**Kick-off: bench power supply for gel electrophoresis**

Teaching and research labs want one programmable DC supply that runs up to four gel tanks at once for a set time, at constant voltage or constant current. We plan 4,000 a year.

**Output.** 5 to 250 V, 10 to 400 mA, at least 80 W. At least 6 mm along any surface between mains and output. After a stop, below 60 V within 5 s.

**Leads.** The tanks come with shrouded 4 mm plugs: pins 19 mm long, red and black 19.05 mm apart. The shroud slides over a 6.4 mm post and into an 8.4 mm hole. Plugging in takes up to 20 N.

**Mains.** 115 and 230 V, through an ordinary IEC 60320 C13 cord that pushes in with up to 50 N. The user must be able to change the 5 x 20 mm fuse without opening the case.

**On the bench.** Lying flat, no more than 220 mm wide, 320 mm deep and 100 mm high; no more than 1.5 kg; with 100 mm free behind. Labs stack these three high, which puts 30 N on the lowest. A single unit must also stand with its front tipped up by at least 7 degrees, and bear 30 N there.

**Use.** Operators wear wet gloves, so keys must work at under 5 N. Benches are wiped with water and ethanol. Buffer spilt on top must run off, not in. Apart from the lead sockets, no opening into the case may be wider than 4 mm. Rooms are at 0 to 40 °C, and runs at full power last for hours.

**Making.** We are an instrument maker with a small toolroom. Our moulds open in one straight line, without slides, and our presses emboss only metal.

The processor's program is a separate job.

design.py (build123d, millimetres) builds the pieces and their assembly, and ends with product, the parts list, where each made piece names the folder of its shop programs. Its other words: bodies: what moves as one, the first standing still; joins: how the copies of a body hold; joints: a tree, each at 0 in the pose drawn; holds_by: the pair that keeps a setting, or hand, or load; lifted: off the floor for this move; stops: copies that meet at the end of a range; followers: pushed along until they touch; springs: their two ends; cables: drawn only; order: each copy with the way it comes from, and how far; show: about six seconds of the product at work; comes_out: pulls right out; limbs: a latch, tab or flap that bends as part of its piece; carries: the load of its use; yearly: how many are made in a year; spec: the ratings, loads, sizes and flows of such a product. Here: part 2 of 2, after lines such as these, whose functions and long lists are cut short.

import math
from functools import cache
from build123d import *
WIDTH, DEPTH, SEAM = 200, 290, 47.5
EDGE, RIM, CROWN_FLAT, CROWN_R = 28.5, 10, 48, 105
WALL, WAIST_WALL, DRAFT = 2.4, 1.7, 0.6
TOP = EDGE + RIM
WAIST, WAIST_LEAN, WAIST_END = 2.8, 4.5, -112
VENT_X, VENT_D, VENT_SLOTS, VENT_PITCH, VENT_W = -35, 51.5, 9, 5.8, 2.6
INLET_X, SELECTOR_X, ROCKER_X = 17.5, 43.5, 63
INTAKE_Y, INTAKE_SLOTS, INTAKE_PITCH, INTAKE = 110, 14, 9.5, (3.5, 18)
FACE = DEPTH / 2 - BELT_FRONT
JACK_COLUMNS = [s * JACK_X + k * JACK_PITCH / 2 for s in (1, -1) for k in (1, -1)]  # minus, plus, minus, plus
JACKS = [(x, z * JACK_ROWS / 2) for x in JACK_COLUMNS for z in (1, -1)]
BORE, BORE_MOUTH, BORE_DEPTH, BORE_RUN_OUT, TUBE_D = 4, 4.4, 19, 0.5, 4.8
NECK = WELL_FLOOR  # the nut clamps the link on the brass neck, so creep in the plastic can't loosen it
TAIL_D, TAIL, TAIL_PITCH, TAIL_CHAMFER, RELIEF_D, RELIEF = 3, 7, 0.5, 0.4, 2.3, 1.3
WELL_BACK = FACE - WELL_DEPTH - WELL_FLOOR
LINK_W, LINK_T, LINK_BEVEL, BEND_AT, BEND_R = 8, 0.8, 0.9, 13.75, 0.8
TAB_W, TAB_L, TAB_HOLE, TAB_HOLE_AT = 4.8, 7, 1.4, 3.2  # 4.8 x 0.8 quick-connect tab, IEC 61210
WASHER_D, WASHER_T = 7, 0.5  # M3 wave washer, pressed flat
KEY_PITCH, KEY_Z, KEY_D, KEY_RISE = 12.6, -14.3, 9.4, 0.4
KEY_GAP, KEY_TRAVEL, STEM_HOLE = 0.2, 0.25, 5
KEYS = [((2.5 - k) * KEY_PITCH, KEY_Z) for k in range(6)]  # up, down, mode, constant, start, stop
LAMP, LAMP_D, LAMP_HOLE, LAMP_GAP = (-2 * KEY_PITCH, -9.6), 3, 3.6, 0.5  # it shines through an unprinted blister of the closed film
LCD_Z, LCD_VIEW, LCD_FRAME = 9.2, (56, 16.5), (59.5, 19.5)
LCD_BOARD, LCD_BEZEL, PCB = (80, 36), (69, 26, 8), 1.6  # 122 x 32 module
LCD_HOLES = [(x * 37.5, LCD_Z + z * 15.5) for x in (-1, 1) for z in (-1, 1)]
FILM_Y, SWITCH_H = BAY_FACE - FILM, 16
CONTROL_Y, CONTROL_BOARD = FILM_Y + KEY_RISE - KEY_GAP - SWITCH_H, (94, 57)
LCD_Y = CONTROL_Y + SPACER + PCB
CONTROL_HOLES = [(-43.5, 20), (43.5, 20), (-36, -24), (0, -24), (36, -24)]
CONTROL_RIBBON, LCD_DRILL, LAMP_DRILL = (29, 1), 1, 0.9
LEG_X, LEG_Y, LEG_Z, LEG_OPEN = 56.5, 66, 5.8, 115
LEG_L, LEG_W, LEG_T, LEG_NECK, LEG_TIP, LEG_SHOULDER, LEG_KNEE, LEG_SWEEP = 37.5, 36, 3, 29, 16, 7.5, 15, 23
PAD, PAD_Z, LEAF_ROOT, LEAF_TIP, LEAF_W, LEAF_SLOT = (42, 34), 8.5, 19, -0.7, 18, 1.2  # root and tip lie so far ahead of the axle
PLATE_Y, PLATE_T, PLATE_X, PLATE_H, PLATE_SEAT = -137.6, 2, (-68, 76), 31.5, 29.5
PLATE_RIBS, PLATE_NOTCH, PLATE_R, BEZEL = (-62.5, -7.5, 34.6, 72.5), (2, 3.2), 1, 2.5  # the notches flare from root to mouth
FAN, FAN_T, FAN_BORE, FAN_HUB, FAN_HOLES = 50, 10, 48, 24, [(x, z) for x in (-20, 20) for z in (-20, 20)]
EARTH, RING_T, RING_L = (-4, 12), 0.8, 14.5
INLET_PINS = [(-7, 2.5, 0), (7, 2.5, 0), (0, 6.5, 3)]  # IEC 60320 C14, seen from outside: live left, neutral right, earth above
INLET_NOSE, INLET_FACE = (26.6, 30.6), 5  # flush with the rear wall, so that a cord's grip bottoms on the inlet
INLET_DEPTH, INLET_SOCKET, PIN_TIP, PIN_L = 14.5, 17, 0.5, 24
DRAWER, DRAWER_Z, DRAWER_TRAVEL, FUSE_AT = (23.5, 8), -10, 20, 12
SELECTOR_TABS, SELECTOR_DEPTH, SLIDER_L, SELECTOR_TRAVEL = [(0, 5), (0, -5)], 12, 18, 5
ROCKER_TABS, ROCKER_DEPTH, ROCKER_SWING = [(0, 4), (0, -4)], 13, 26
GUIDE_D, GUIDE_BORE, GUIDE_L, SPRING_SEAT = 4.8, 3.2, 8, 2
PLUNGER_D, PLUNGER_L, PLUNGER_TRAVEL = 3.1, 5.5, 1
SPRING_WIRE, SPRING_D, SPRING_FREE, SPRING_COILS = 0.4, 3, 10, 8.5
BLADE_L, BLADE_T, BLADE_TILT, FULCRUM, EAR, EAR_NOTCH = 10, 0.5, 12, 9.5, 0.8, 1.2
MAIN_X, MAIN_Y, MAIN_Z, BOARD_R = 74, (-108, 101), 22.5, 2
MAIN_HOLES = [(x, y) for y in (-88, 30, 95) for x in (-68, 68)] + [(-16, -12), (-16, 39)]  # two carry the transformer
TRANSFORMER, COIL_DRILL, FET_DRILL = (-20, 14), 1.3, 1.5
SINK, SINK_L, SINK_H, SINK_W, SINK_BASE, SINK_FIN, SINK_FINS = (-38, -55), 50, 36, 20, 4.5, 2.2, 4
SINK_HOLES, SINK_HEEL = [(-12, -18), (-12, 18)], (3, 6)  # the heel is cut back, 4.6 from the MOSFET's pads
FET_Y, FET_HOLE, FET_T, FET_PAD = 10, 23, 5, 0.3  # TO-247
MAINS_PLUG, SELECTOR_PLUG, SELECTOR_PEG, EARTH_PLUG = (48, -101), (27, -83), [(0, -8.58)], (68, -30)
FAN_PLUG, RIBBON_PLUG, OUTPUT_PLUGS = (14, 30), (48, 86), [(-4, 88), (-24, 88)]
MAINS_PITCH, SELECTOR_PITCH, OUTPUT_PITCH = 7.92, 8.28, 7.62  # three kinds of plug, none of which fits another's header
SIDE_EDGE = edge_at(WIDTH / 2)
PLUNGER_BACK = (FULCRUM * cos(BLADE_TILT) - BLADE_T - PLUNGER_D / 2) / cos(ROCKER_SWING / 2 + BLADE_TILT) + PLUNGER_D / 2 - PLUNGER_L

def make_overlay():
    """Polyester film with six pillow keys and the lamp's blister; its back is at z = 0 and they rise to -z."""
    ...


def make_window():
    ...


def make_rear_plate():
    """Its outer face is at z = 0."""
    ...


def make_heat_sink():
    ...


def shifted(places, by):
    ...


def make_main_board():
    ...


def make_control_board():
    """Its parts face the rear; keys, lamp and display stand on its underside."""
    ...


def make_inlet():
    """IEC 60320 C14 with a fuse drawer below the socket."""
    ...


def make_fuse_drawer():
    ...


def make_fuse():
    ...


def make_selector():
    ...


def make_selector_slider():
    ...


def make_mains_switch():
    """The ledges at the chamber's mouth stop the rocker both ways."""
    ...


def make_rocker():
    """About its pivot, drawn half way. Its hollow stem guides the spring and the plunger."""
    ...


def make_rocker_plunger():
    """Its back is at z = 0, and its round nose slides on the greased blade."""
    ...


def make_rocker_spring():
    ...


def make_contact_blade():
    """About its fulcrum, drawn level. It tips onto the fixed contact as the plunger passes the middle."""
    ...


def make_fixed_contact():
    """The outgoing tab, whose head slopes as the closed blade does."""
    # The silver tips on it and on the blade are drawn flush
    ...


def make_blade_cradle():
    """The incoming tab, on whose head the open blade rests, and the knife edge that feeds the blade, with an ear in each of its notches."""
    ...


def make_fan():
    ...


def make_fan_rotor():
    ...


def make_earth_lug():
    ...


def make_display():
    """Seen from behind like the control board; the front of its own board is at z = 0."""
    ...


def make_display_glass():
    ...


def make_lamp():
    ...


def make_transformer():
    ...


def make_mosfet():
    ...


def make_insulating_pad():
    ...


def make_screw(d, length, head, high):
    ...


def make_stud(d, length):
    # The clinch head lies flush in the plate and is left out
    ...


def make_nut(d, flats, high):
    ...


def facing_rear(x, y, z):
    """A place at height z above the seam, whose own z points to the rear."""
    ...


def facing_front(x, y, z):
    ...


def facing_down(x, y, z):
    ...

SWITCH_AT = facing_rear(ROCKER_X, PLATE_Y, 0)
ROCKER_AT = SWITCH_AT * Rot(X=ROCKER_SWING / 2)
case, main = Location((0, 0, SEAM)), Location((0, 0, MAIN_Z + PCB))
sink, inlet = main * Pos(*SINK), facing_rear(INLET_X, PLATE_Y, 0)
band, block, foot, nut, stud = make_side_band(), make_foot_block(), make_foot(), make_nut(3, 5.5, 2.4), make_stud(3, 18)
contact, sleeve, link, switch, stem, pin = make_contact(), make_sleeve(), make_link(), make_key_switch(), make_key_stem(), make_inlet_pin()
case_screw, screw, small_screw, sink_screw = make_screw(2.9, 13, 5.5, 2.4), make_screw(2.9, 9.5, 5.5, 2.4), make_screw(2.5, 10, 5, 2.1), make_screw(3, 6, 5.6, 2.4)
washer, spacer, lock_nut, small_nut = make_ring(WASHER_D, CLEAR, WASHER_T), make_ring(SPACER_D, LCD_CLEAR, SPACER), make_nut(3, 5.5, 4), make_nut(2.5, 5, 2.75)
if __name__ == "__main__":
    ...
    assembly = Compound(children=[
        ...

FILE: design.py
        facing_rear(0, FILM_Y, 0) * make_overlay(),  # Overlay-1
        facing_rear(0, FILM_Y, LCD_Z) * make_window(),  # Window-1
        facing_rear(0, LCD_Y, 0) * make_display(),  # Display-1
        facing_rear(0, LCD_Y + LCD_BEZEL[2], LCD_Z) * make_display_glass(),  # Display glass-1
        *[facing_front(x, CONTROL_Y, z) * spacer for x, z in LCD_HOLES],  # Display spacer
        *[facing_front(x, LCD_Y, z) * small_screw for x, z in LCD_HOLES],  # Display screw
        *[facing_rear(x, CONTROL_Y - PCB, z) * small_nut for x, z in LCD_HOLES],  # Display nut
        facing_rear(0, CONTROL_Y, 0) * make_control_board(),  # Control board-1
        *[facing_rear(x, CONTROL_Y, z) * switch for x, z in KEYS],  # Key switch
        *[facing_rear(x, CONTROL_Y, z) * stem for x, z in KEYS],  # Key stem
        facing_rear(LAMP[0], CONTROL_Y, LAMP[1]) * make_lamp(),  # Run lamp-1
        *[facing_rear(x, CONTROL_Y - PCB, z) * screw for x, z in CONTROL_HOLES],  # Control board screw
        facing_rear(0, PLATE_Y, 0) * make_rear_plate(),  # Rear plate-1
        inlet * make_inlet(),  # Inlet-1
        *[inlet * Pos(x, y, PIN_TIP + ahead) * pin for x, y, ahead in INLET_PINS],  # Inlet pin
        inlet * Pos(0, DRAWER_Z, INLET_FACE) * make_fuse_drawer(),  # Fuse drawer-1
        inlet * Pos(0, DRAWER_Z, INLET_FACE - FUSE_AT) * Rot(0, 90, 0) * make_fuse(),  # Fuse-1
        facing_rear(SELECTOR_X, PLATE_Y, 0) * make_selector(),  # Voltage selector-1
        facing_rear(SELECTOR_X, PLATE_Y - BEZEL + 0.9, -SELECTOR_TRAVEL / 2) * make_selector_slider(),  # Selector slider-1
        SWITCH_AT * make_mains_switch(),  # Mains switch-1
        SWITCH_AT * make_blade_cradle(),  # Blade cradle-1
        SWITCH_AT * make_fixed_contact(),  # Fixed contact-1
        SWITCH_AT * Pos(Z=-FULCRUM) * Rot(X=-BLADE_TILT) * make_contact_blade(),  # Contact blade-1
        ROCKER_AT * make_rocker(),  # Rocker-1
        ROCKER_AT * Pos(Z=-PLUNGER_BACK) * make_rocker_spring(),  # Rocker spring-1
        ROCKER_AT * Pos(Z=-PLUNGER_BACK) * make_rocker_plunger(),  # Rocker plunger-1
        facing_front(VENT_X, PLATE_Y + PLATE_T, 0) * make_fan(),  # Fan-1
        facing_front(VENT_X, PLATE_Y + PLATE_T, 0) * make_fan_rotor(),  # Fan rotor-1
        *[facing_front(VENT_X + x, PLATE_Y, z) * stud for x, z in FAN_HOLES],  # Fan stud
        *[facing_front(VENT_X + x, PLATE_Y + PLATE_T + FAN_T, z) * lock_nut for x, z in FAN_HOLES],  # Fan nut
        facing_front(EARTH[0], PLATE_Y, EARTH[1]) * make_stud(4, 10),  # Earth stud-1
        facing_front(EARTH[0], PLATE_Y + PLATE_T, EARTH[1]) * Rot(Z=180) * make_earth_lug(),  # Earth lug-1
        facing_front(EARTH[0], PLATE_Y + PLATE_T + RING_T, EARTH[1]) * make_nut(4, 7, 5),  # Earth nut-1
        Location((0, 0, MAIN_Z)) * make_main_board(),  # Main board-1
        main * Pos(*TRANSFORMER) * make_transformer(),  # Transformer-1
        sink * make_heat_sink(),  # Heat sink-1
        sink * make_insulating_pad(),  # Insulating pad-1
        sink * make_mosfet(),  # MOSFET-1
        sink * Location((FET_PAD + FET_T, FET_Y, FET_HOLE), (0, 90, 0)) * washer,  # MOSFET washer-1
        sink * Location((FET_PAD + FET_T + WASHER_T, FET_Y, FET_HOLE), (0, 90, 0)) * make_screw(3, 10, 5.6, 2.4),  # MOSFET screw-1
        *[facing_down(x, y, MAIN_Z) * washer for x, y in shifted(SINK_HOLES, SINK)],  # Sink washer
        *[facing_down(x, y, MAIN_Z - WASHER_T) * sink_screw for x, y in shifted(SINK_HOLES, SINK)],  # Sink screw
        *[main * Pos(x, y) * screw for x, y in MAIN_HOLES],  # Main board screw
    ])


def copies(name, count):
    return [f"{name}-{k + 1}" for k in range(count)]


def made(folder, material, finish, **more):
    return {"folder": folder, "material": material, "finish": finish, **more}


def bought(name, finish, material, grams):
    return {"bought": name, "finish": finish, "material": material, "grams": grams}


def wire(colour, *through, d=2):
    return {"d": d, "finish": f"{colour} plastic", "through": [["case", list(point), list(way)] for point, way in through]}


def from_tab(x, z, depth):
    """A wire leaves a tab that ends so deep behind the rear plate's face."""
    return (x, PLATE_Y + depth, SEAM + z), FRONT


def into_board(plug, x=0, y=0):
    return (plug[0] + x, plug[1] + y, MAIN_Z + PCB), DOWN


def act(name, curve, by, source="usual value for such a part", **where):
    move = {"from": curve[0][0], "to": curve[-1][0]} if "joint" in where else {}
    return {"act": name, **where, **move, "hold": "Lower shell-1", "by": by, "curve": curve, "source": source}


UP, DOWN, FRONT, REAR = [0, 0, 1], [0, 0, -1], [0, 1, 0], [0, -1, 0]
WHITE, GREY, BLACK = "#f1eeea plastic", "#3d424a plastic", "black plastic"
INLET_NAME, SELECTOR_NAME = "mains inlet IEC 60320 C14 with fuse drawer, snap-in, 250 V 10 A", "voltage selector slide switch 115/230 V 6 A, snap-in"
SWITCH_NAME = f"rocker switch 250 V 6 A, snap-in, 36 N mm, with plunger spring {SPRING_WIRE} x {SPRING_D} x {SPRING_FREE}, {SPRING_COILS} coils, 7 N"
FAN_NAME = "fan 50 x 50 x 10, 12 V 1 W"
LCD_NAME, KEY_NAME = "graphic LCD module 122 x 32 with LED backlight, 5 V 0.4 W", "tactile switch 6 x 6 x 16, 1.6 N"
OVERHEAD = SEAM + 22

# Inside the inlet, live passes through the fuse to its tab; pin and tab are drawn as one
live, neutral, earth = [from_tab(INLET_X + x, z, PIN_L - PIN_TIP - ahead) for x, z, ahead in INLET_PINS]
rocker_in, rocker_out = [from_tab(ROCKER_X, z, ROCKER_DEPTH + TAB_L) for x, z in ROCKER_TABS]
spring_seat, plunger_back = [(ROCKER_AT * Pos(Z=z)).position for z in (SPRING_SEAT, -PLUNGER_BACK)]
lug = (EARTH[0], PLATE_Y + PLATE_T + 2, SEAM + EARTH[1] - RING_L)
link_tabs = [((x, WELL_BACK - LINK_T - BEND_R - TAB_L, SEAM + BEND_AT + BEND_R + LINK_T / 2), REAR) for x in JACK_COLUMNS]
leg_inside, leg_outside = [[LEG_X + LEG_W / 2 - 1, LEG_Y - LEG_L + 2, LEG_Z + s * LEG_T / 2] for s in (1, -1)]

product = {
    "name": "Programmable electrophoresis power supply, 90 W",
    "yearly": 4000,
    "pieces": {
        "Lower shell": made("lower_shell", "ABS V0", WHITE),
        "Upper shell": made("upper_shell", "ABS V0", WHITE),
        "Front panel": made("front_panel", "ABS V0", GREY),
        "Side band": made("side_band", "ABS V0", GREY),
        "Left leg": made("left_leg", "ABS", WHITE),
        "Right leg": made("right_leg", "ABS", WHITE),
        "Foot block": made("foot_block", "ABS", WHITE),
        "Socket contact": made("socket_contact", "brass C360", "nickel", threads=[{"male": True, "d": TAIL_D, "pitch": TAIL_PITCH, "from": [0, 0, -TAIL], "to": [0, 0, -NECK - RELIEF]}]),
        "Socket sleeve": made("socket_sleeve", "PA6 V0", BLACK),
        "Socket link": made("socket_link", "brass C260", "tin"),
        "Overlay": made("overlay", "PET", "#4b4d58 plastic", flexible=True),
        "Window": made("window", "PC", "clear"),
        "Rear plate": made("rear_plate", "galvanised steel DX51D", "zinc steel"),
        "Heat sink": made("heat_sink", "aluminium 6063-T6", "aluminium"),
        "Main board": made("main_board", "FR4", "green plastic"),
        "Control board": made("control_board", "FR4", "green plastic"),
        "Display": bought(LCD_NAME, BLACK, "FR4", 25),
        "Display glass": bought(LCD_NAME, "#a8c83c plastic", "glass", 6),
        "Key switch": bought(KEY_NAME, BLACK, "PA6", 0.3),
        "Key stem": bought(KEY_NAME, BLACK, "PA6", 0.15),
        "Run lamp": bought("LED lamp, red, 3 mm, long leads, 2 V 10 mA", "red plastic", "epoxy", 0.2),
        "Inlet": bought(INLET_NAME, BLACK, "PA6 V0", 10),
        "Inlet pin": bought(INLET_NAME, "nickel", "brass", 1.5),
        "Fuse drawer": bought(INLET_NAME, BLACK, "PA6 V0", 2.5),
        "Fuse": bought("fuse 5 x 20, T2A 250 V", "nickel", "glass", 1),
        "Voltage selector": bought(SELECTOR_NAME, BLACK, "PA6 V0", 5),
        "Selector slider": bought(SELECTOR_NAME, "#e0202a plastic", "PA6 V0", 0.4),
        "Mains switch": bought(SWITCH_NAME, BLACK, "PA6 V0", 2.8),
        "Rocker": bought(SWITCH_NAME, BLACK, "PA6 V0", 0.8),
        "Rocker spring": bought(SWITCH_NAME, "steel", "spring steel", 0.1),
        "Rocker plunger": bought(SWITCH_NAME, "white plastic", "PA6 V0", 0.04),
        "Contact blade": bought(SWITCH_NAME, "silver", "brass", 0.2),
        "Blade cradle": bought(SWITCH_NAME, "silver", "brass", 0.5),
        "Fixed contact": bought(SWITCH_NAME, "silver", "brass", 0.3),
        "Fan": bought(FAN_NAME, BLACK, "PBT-GF30 V0", 12),
        "Fan rotor": bought(FAN_NAME, BLACK, "PBT-GF30 V0", 6),
        # A winding shop winds the transformer to order on a stock core and former
        "Transformer": bought("flyback transformer ETD39, 52:78 turns, 730 uH, leakage under 10 uH, foil screen, reinforced insulation, 100 W", "#d8b830 plastic", "ferrite", 120),
        "MOSFET": bought("MOSFET TO-247, 900 V, 3 W loss", BLACK, "epoxy", 6),
        "Insulating pad": bought("insulating thermal pad TO-247, 0.3 mm", "grey rubber", "silicone", 0.4),
        "Earth lug": bought("serrated ring terminal M4 for two earth wires", "tin", "copper", 1),
        "Rubber foot": {"bought": "FOOT 12x3", "finish": "black rubber"},
        "Case screw": {"bought": "TAPPING 2.9x13"},
        **{name: {"bought": "TAPPING 2.9x9.5"} for name in ("Block screw", "Control board screw", "Main board screw")},
        "Display spacer": bought("nylon spacer 5 x 2.7 x 3", "white plastic", "PA6", 0.05),
        "Display screw": {"bought": "ISO7045 M2.5x10"},
        "Display nut": {"bought": "ISO10511 M2.5"},
        "MOSFET screw": {"bought": "ISO7045 M3x10"},
        "Sink screw": {"bought": "ISO7045 M3x6"},
        "Fan stud": {"bought": "STUD M3x18"},
        "Earth stud": {"bought": "STUD M4x10"},
        "Fan nut": {"bought": "ISO10511 M3"},
        "Socket nut": {"bought": "ISO4032 M3"},
        "Earth nut": {"bought": "ISO10511 M4"},
        **{name: {"bought": "DIN137 M3"} for name in ("Socket washer", "MOSFET washer", "Sink washer")},
    },
    "bodies": {
        "case": ["Lower shell-1"], "left leg": ["Left leg-1"], "right leg": ["Right leg-1"], "rocker": ["Rocker-1", "Rocker spring-1"], "slider": ["Selector slider-1"],
        "plunger": ["Rocker plunger-1"], "blade": ["Contact blade-1"],
        "drawer": ["Fuse drawer-1", "Fuse-1"], "rotor": ["Fan rotor-1"], **{f"stem {k + 1}": [f"Key stem-{k + 1}"] for k in range(6)},
    },
    "joins": [
        *[[f"Socket sleeve-{k}", f"Socket contact-{k}", "overmould"] for k in range(1, 9)],
        ["Overlay-1", "Front panel-1", "glue"], ["Window-1", "Overlay-1", "glue"],
        *[[copy, "Control board-1", "solder"] for copy in ["Display-1", "Run lamp-1", *copies("Key switch", 6)]],
        *[[copy, "Main board-1", "solder"] for copy in ("Transformer-1", "MOSFET-1")],
        *[[copy, "Rear plate-1", "snap"] for copy in ("Inlet-1", "Voltage selector-1", "Mains switch-1")],
        *[[copy, "Rear plate-1", "press"] for copy in ["Earth stud-1", *copies("Fan stud", 4)]],  # self-clinching
        *[[copy, seat, "glue"] for copy, seat in zip(copies("Rubber foot", 4), copies("Foot block", 2) + ["Lower shell-1"] * 2)],
        ["Fuse-1", "Fuse drawer-1", "press"],  # the drawer's cradle clips the fuse
    ],
    "joints": [
        *[{"name": leg, "type": "hinge", "on": "case", "moves": leg, "at": [x, LEG_Y, LEG_Z], "axis": [1, 0, 0], "range": [0, LEG_OPEN], "lifted": True,
           "holds_by": [f"{leg.capitalize()}-1", leg.replace("leg", "leaf")]} for leg, x in (("left leg", LEG_X), ("right leg", -LEG_X))],
        {"name": "power", "type": "hinge", "on": "case", "moves": "rocker", "at": [ROCKER_X, PLATE_Y, SEAM], "axis": [-1, 0, 0], "range": [0, ROCKER_SWING], "holds_by": ["Rocker plunger-1", "Contact blade-1"]},
        {"name": "plunger", "type": "slide", "on": "rocker", "moves": "plunger", "at": list(plunger_back), "axis": list((spring_seat - plunger_back).normalized()), "range": [0, PLUNGER_TRAVEL]},
        {"name": "blade", "type": "hinge", "on": "case", "moves": "blade", "at": [ROCKER_X, PLATE_Y + FULCRUM, SEAM], "axis": [1, 0, 0], "range": [0, 2 * BLADE_TILT]},
        {"name": "selector", "type": "slide", "on": "case", "moves": "slider", "at": [SELECTOR_X, PLATE_Y, SEAM], "axis": UP, "range": [0, SELECTOR_TRAVEL], "holds_by": ["Selector slider-1", "Voltage selector-1"]},
        {"name": "fuse", "type": "slide", "on": "case", "moves": "drawer", "at": [INLET_X, PLATE_Y, SEAM + DRAWER_Z], "axis": REAR, "range": [0, DRAWER_TRAVEL], "comes_out": True, "holds_by": ["Fuse drawer-1", "Inlet-1"]},
        {"name": "fan", "type": "hinge", "on": "case", "moves": "rotor", "at": [VENT_X, PLATE_Y, SEAM], "axis": FRONT},
        *[{"name": f"key {k + 1}", "type": "slide", "on": "case", "moves": f"stem {k + 1}", "at": [x, CONTROL_Y, SEAM + z], "axis": REAR, "range": [0, KEY_TRAVEL]} for k, (x, z) in enumerate(KEYS)],
    ],
    "limbs": [
        {"name": f"{side} leaf", "of": "Lower shell-1", "box": [[x - LEAF_W / 2 - 0.5, LEG_Y + LEAF_TIP - 0.5, PAD_Z - SEAM - 0.5], [x + LEAF_W / 2 + 0.5, LEG_Y + LEAF_ROOT, PAD_Z - SEAM + WALL + 0.5]],
         "at": [x, LEG_Y + LEAF_ROOT, PAD_Z + WALL / 2], "axis": [-1, 0, 0], "range": [0, 3.6]} for side, x in (("left", LEG_X), ("right", -LEG_X))],
    "followers": [
        *[{"joint": f"{side} leaf", "between": [f"{side} leaf", f"{side.capitalize()} leg-1"], "toward": -1} for side in ("left", "right")],
        {"joint": "plunger", "between": ["Rocker plunger-1", "Contact blade-1"], "toward": -1},
        {"joint": "blade", "between": ["Contact blade-1", "Rocker plunger-1"], "toward": 1},
    ],
    "springs": [{"copy": "Rocker spring-1", "from": ["rocker", list(spring_seat)], "to": ["plunger", list(plunger_back)]}],
    "stops": [
        *[{"joint": f"{side} leg", "at": LEG_OPEN, "between": [f"{side.capitalize()} leg-1", f"Foot block-{k}"]} for k, side in ((1, "left"), (2, "right"))],
        *[{"joint": "power", "at": end, "between": ["Rocker-1", "Mains switch-1"]} for end in (0, ROCKER_SWING)],
    ],
    "cables": [  # wires end in insulated receptacles on the tabs and in keyed plugs on the boards, which are left out
        wire("brown", live, ((SELECTOR_X - 5, PLATE_Y + 34, OVERHEAD - 6), (1, 0, 0)), (rocker_in[0], REAR)),
        wire("brown", rocker_out, into_board(MAINS_PLUG, x=-MAINS_PITCH / 2)),
        wire("blue", neutral, into_board(MAINS_PLUG, x=MAINS_PITCH / 2)),
        wire("#7ab82a", earth, ((EARTH[0] + 8, PLATE_Y + 26, SEAM - 8), (-1, -1, 0)), (lug, UP)),
        wire("#7ab82a", (lug, DOWN), ((EARTH[0] + 2, MAIN_Y[0] - 6, SEAM - 12), (0, 1, 1)), ((30, -85, OVERHEAD), (1, 1, 0)), into_board(EARTH_PLUG)),
        *[wire("black", from_tab(SELECTOR_X, z, SELECTOR_DEPTH + TAB_L), into_board(SELECTOR_PLUG, y=s * SELECTOR_PITCH / 2)) for (x, z), s in zip(SELECTOR_TABS, (1, -1))],
        *[wire(colour, from_tab(VENT_X + FAN / 2 - 3 + x, 14, PLATE_T + FAN_T), ((x, -95, OVERHEAD), FRONT), ((FAN_PLUG[0] + x, 0, OVERHEAD), FRONT), into_board(FAN_PLUG, x=x), d=1.2)
          for colour, x in (("red", -1.25), ("black", 1.25))],  # the pair crosses the mains side in one glass-fibre sleeve
        wire("grey", (into_board(RIBBON_PLUG)[0], UP), ((RIBBON_PLUG[0] - 6, RIBBON_PLUG[1] + 10, OVERHEAD - 10), FRONT),
             ((CONTROL_RIBBON[0], CONTROL_Y - PCB, SEAM + CONTROL_RIBBON[1]), FRONT), d=4),  # a flat ribbon of ten cores
        *[wire(colour, link_tabs[2 * k + pole], ((plug[0] + side * 20, plug[1] + y - 4, OVERHEAD - 4), (-side, 0, 0)), into_board(plug, y=y))
          for k, (plug, side) in enumerate(zip(OUTPUT_PLUGS, (1, -1))) for pole, (colour, y) in enumerate((("black", OUTPUT_PITCH / 2), ("red", -OUTPUT_PITCH / 2)))],
    ],
    "order": [
        {"put": ["Lower shell-1"]},
        {"put": ["Left leg-1", "Right leg-1"], "from": DOWN, "travel": 15},
        {"put": copies("Foot block", 2), "from": DOWN, "travel": 15},
        {"put": copies("Block screw", 4), "from": DOWN, "travel": 20},
        {"put": copies("Rubber foot", 4), "from": DOWN, "travel": 10},
        {"group": "power", "steps": [
            {"put": ["Main board-1"]},
            {"put": ["Transformer-1"], "from": UP, "travel": 20},
            {"group": "sink", "steps": [
                {"put": ["Heat sink-1"]},
                *[{"put": [copy], "from": [1, 0, 0], "travel": 20} for copy in ("Insulating pad-1", "MOSFET-1", "MOSFET washer-1", "MOSFET screw-1")]]},
            {"put": ["@sink"], "from": UP, "travel": 50},
            {"put": copies("Sink washer", 2), "from": DOWN, "travel": 15},
            {"put": copies("Sink screw", 2), "from": DOWN, "travel": 15}]},
        {"put": ["@power"], "from": UP, "travel": 60},
        {"put": copies("Main board screw", len(MAIN_HOLES)), "from": UP, "travel": 60},
        {"group": "rear", "steps": [
            {"put": ["Rear plate-1"]},
            {"put": ["Earth stud-1", *copies("Fan stud", 4)], "from": REAR, "travel": 20},
            {"put": ["Earth lug-1"], "from": FRONT, "travel": 20},
            {"put": ["Earth nut-1"], "from": FRONT, "travel": 20},
            {"put": ["Fan-1", "Fan rotor-1"], "from": FRONT, "travel": 20},
            {"put": copies("Fan nut", 4), "from": FRONT, "travel": 15},
            {"put": ["Inlet-1", *copies("Inlet pin", 3)], "from": REAR, "travel": 35},
            {"put": ["Voltage selector-1", "Selector slider-1"], "from": REAR, "travel": 30},
            {"put": ["Mains switch-1", "Blade cradle-1", "Fixed contact-1", "Contact blade-1", "Rocker plunger-1", "Rocker spring-1", "Rocker-1"], "from": REAR, "travel": 30}]},
        {"put": ["@rear"], "from": UP, "travel": 70},
        {"group": "front", "steps": [
            {"put": ["Front panel-1"]},
            *[step for k in range(1, 9) for step in (
                {"group": f"socket {k}", "steps": [{"put": [f"Socket contact-{k}"]}, {"put": [f"Socket sleeve-{k}"], "from": FRONT, "travel": 30}]},
                {"put": [f"@socket {k}"], "from": FRONT, "travel": 40})],
            {"put": copies("Socket link", 4), "from": REAR, "travel": 15},
            {"put": copies("Socket washer", 8), "from": REAR, "travel": 15},
            {"put": copies("Socket nut", 8), "from": REAR, "travel": 15},
            {"group": "control", "steps": [
                {"put": ["Control board-1"]},
                *[{"put": [f"Key switch-{k}", f"Key stem-{k}"], "from": FRONT, "travel": 10} for k in range(1, 7)],
                {"put": copies("Display spacer", 4), "from": FRONT, "travel": 10},
                {"put": ["Display-1", "Display glass-1"], "from": FRONT, "travel": 20},
                {"put": copies("Display screw", 4), "from": FRONT, "travel": 20},
                {"put": copies("Display nut", 4), "from": REAR, "travel": 10},
                {"put": ["Run lamp-1"], "from": FRONT, "travel": 20}]},
            {"put": ["@control"], "from": REAR, "travel": 35},
            {"put": copies("Control board screw", 5), "from": REAR, "travel": 25},
            {"put": ["Window-1"], "from": FRONT, "travel": 10},
            {"put": ["Overlay-1"], "from": FRONT, "travel": 10}]},
        {"put": ["@front"], "from": UP, "travel": 70},
        {"put": copies("Side band", 2), "from": UP, "travel": 70},
        {"put": ["Upper shell-1"], "from": UP, "travel": 50},
        {"put": copies("Case screw", 4), "from": DOWN, "travel": 80},
        {"group": "fuse", "steps": [{"put": ["Fuse drawer-1"]}, {"put": ["Fuse-1"], "from": UP, "travel": 10}]},
        {"put": ["@fuse"], "from": REAR, "travel": 30},
    ],

    "show": [
        {"move": {"left leg": LEG_OPEN, "right leg": LEG_OPEN}, "seconds": 1.2},
        {"move": {"selector": SELECTOR_TRAVEL}, "seconds": 0.5},
        {"move": {"power": ROCKER_SWING}, "seconds": 0.5},
        {"light": True, "seconds": 0.5},
        {"move": {"key 5": KEY_TRAVEL}, "seconds": 0.3},
        {"move": {"key 5": 0}, "seconds": 0.3},
        {"move": {"fan": 1800}, "seconds": 2.7, "steady": True},
    ],
    "carries": [{"on": ["Upper shell-1"], "newtons": 30}],  # two more units stacked on it
    "spec": {
        "size": [WIDTH, DEPTH, None], "grams": 1200, "volts": 230, "watts": 150, "range_c": [0, 40], "meets": ["water", "ethanol"],
        "mates": [["Socket contact-1", "4 mm socket"]],
        "loads": [{"on": "Socket contact-1", "newtons": 20, "way": REAR}, {"on": "Inlet-1", "newtons": 50, "way": FRONT}],
        "flows": [{"of": "air", "bar": 0, "in": [INTAKE_PITCH / 2, INTAKE_Y, SEAM - TOP + 1], "out": [VENT_X, WAIST + 0.5 - DEPTH / 2, SEAM + 15]}],
        "acts": [
            act("lift", [[0, 12], [100, 12]], ["its weight"], "stated mass", grip="Upper shell-1", at=[WIDTH / 2, 0, SEAM + SIDE_EDGE + RIM / 2]),
            act("fold leg out", [[0, 0], [10, 0.6], [25, 1], [40, 0.8], [85, 0.8], [87, 0], [LEG_OPEN, 0.1]], [["Left leg-1", "left leaf"]], "worked", joint="left leg", grip="Left leg-1", at=leg_inside),
            act("set mains voltage, with a screwdriver", [[0, 0], [1, 7], [2.5, 1], [4, -2], [SELECTOR_TRAVEL, 0]], ["bought detent"],
                joint="selector", grip="Selector slider-1", at=[SELECTOR_X, PLATE_Y - BEZEL, SEAM - SELECTOR_TRAVEL / 2]),
            act("push cord in", [[0, 0], [6, 2], [10, 35], [16, 28], [INLET_SOCKET, 50]], ["the cord's bought contact springs"],
                mate="C13 connector", grip="Inlet-1", at=[INLET_X, PLATE_Y - INLET_FACE, SEAM + 4.5]),
            act("plug lead in", [[0, 0], [4, 12], [8, 9], [18, 9], [BORE_DEPTH, 20]], ["the plug's bought spring"],
                mate="4 mm plug", grip="Socket contact-1", at=[JACKS[0][0], FACE, SEAM + JACKS[0][1]]),
            act("switch on", [[0, 5], [10, 3.5], [16, -0.9], [ROCKER_SWING, -2.2]], ["Rocker spring-1", ["Rocker plunger-1", "Contact blade-1"]], "worked",
                joint="power", grip="Rocker-1", at=[ROCKER_X, PLATE_Y - 5.7, SEAM + 4.5]),
            act("key press", [[0, 1], [0.15, 3.3], [0.22, 2.8], [KEY_TRAVEL, 4]], ["bought snap dome", "the overlay's film"], "worked",
                joint="key 5", grip="Key stem-5", at=[KEYS[4][0], CONTROL_Y + SWITCH_H, SEAM + KEY_Z]),  # the finger presses the film's pillow onto the stem
            act("drawer", [[0, 0], [1, 10], [3, 4], [12, 2], [DRAWER_TRAVEL, 0]], ["bought latch, prised with a screwdriver"],
                joint="fuse", grip="Fuse drawer-1", at=[INLET_X, PLATE_Y - INLET_FACE, SEAM + DRAWER_Z + DRAWER[1] / 2]),
            act("fold leg in", [[LEG_OPEN, 0.1], [100, 0.6], [84, 2.5], [82, 0.9], [35, 0.9], [10, 0], [0, 0]], [["Left leg-1", "left leaf"]], "worked", joint="left leg", grip="Left leg-1", at=leg_outside),
        ],
    },
}
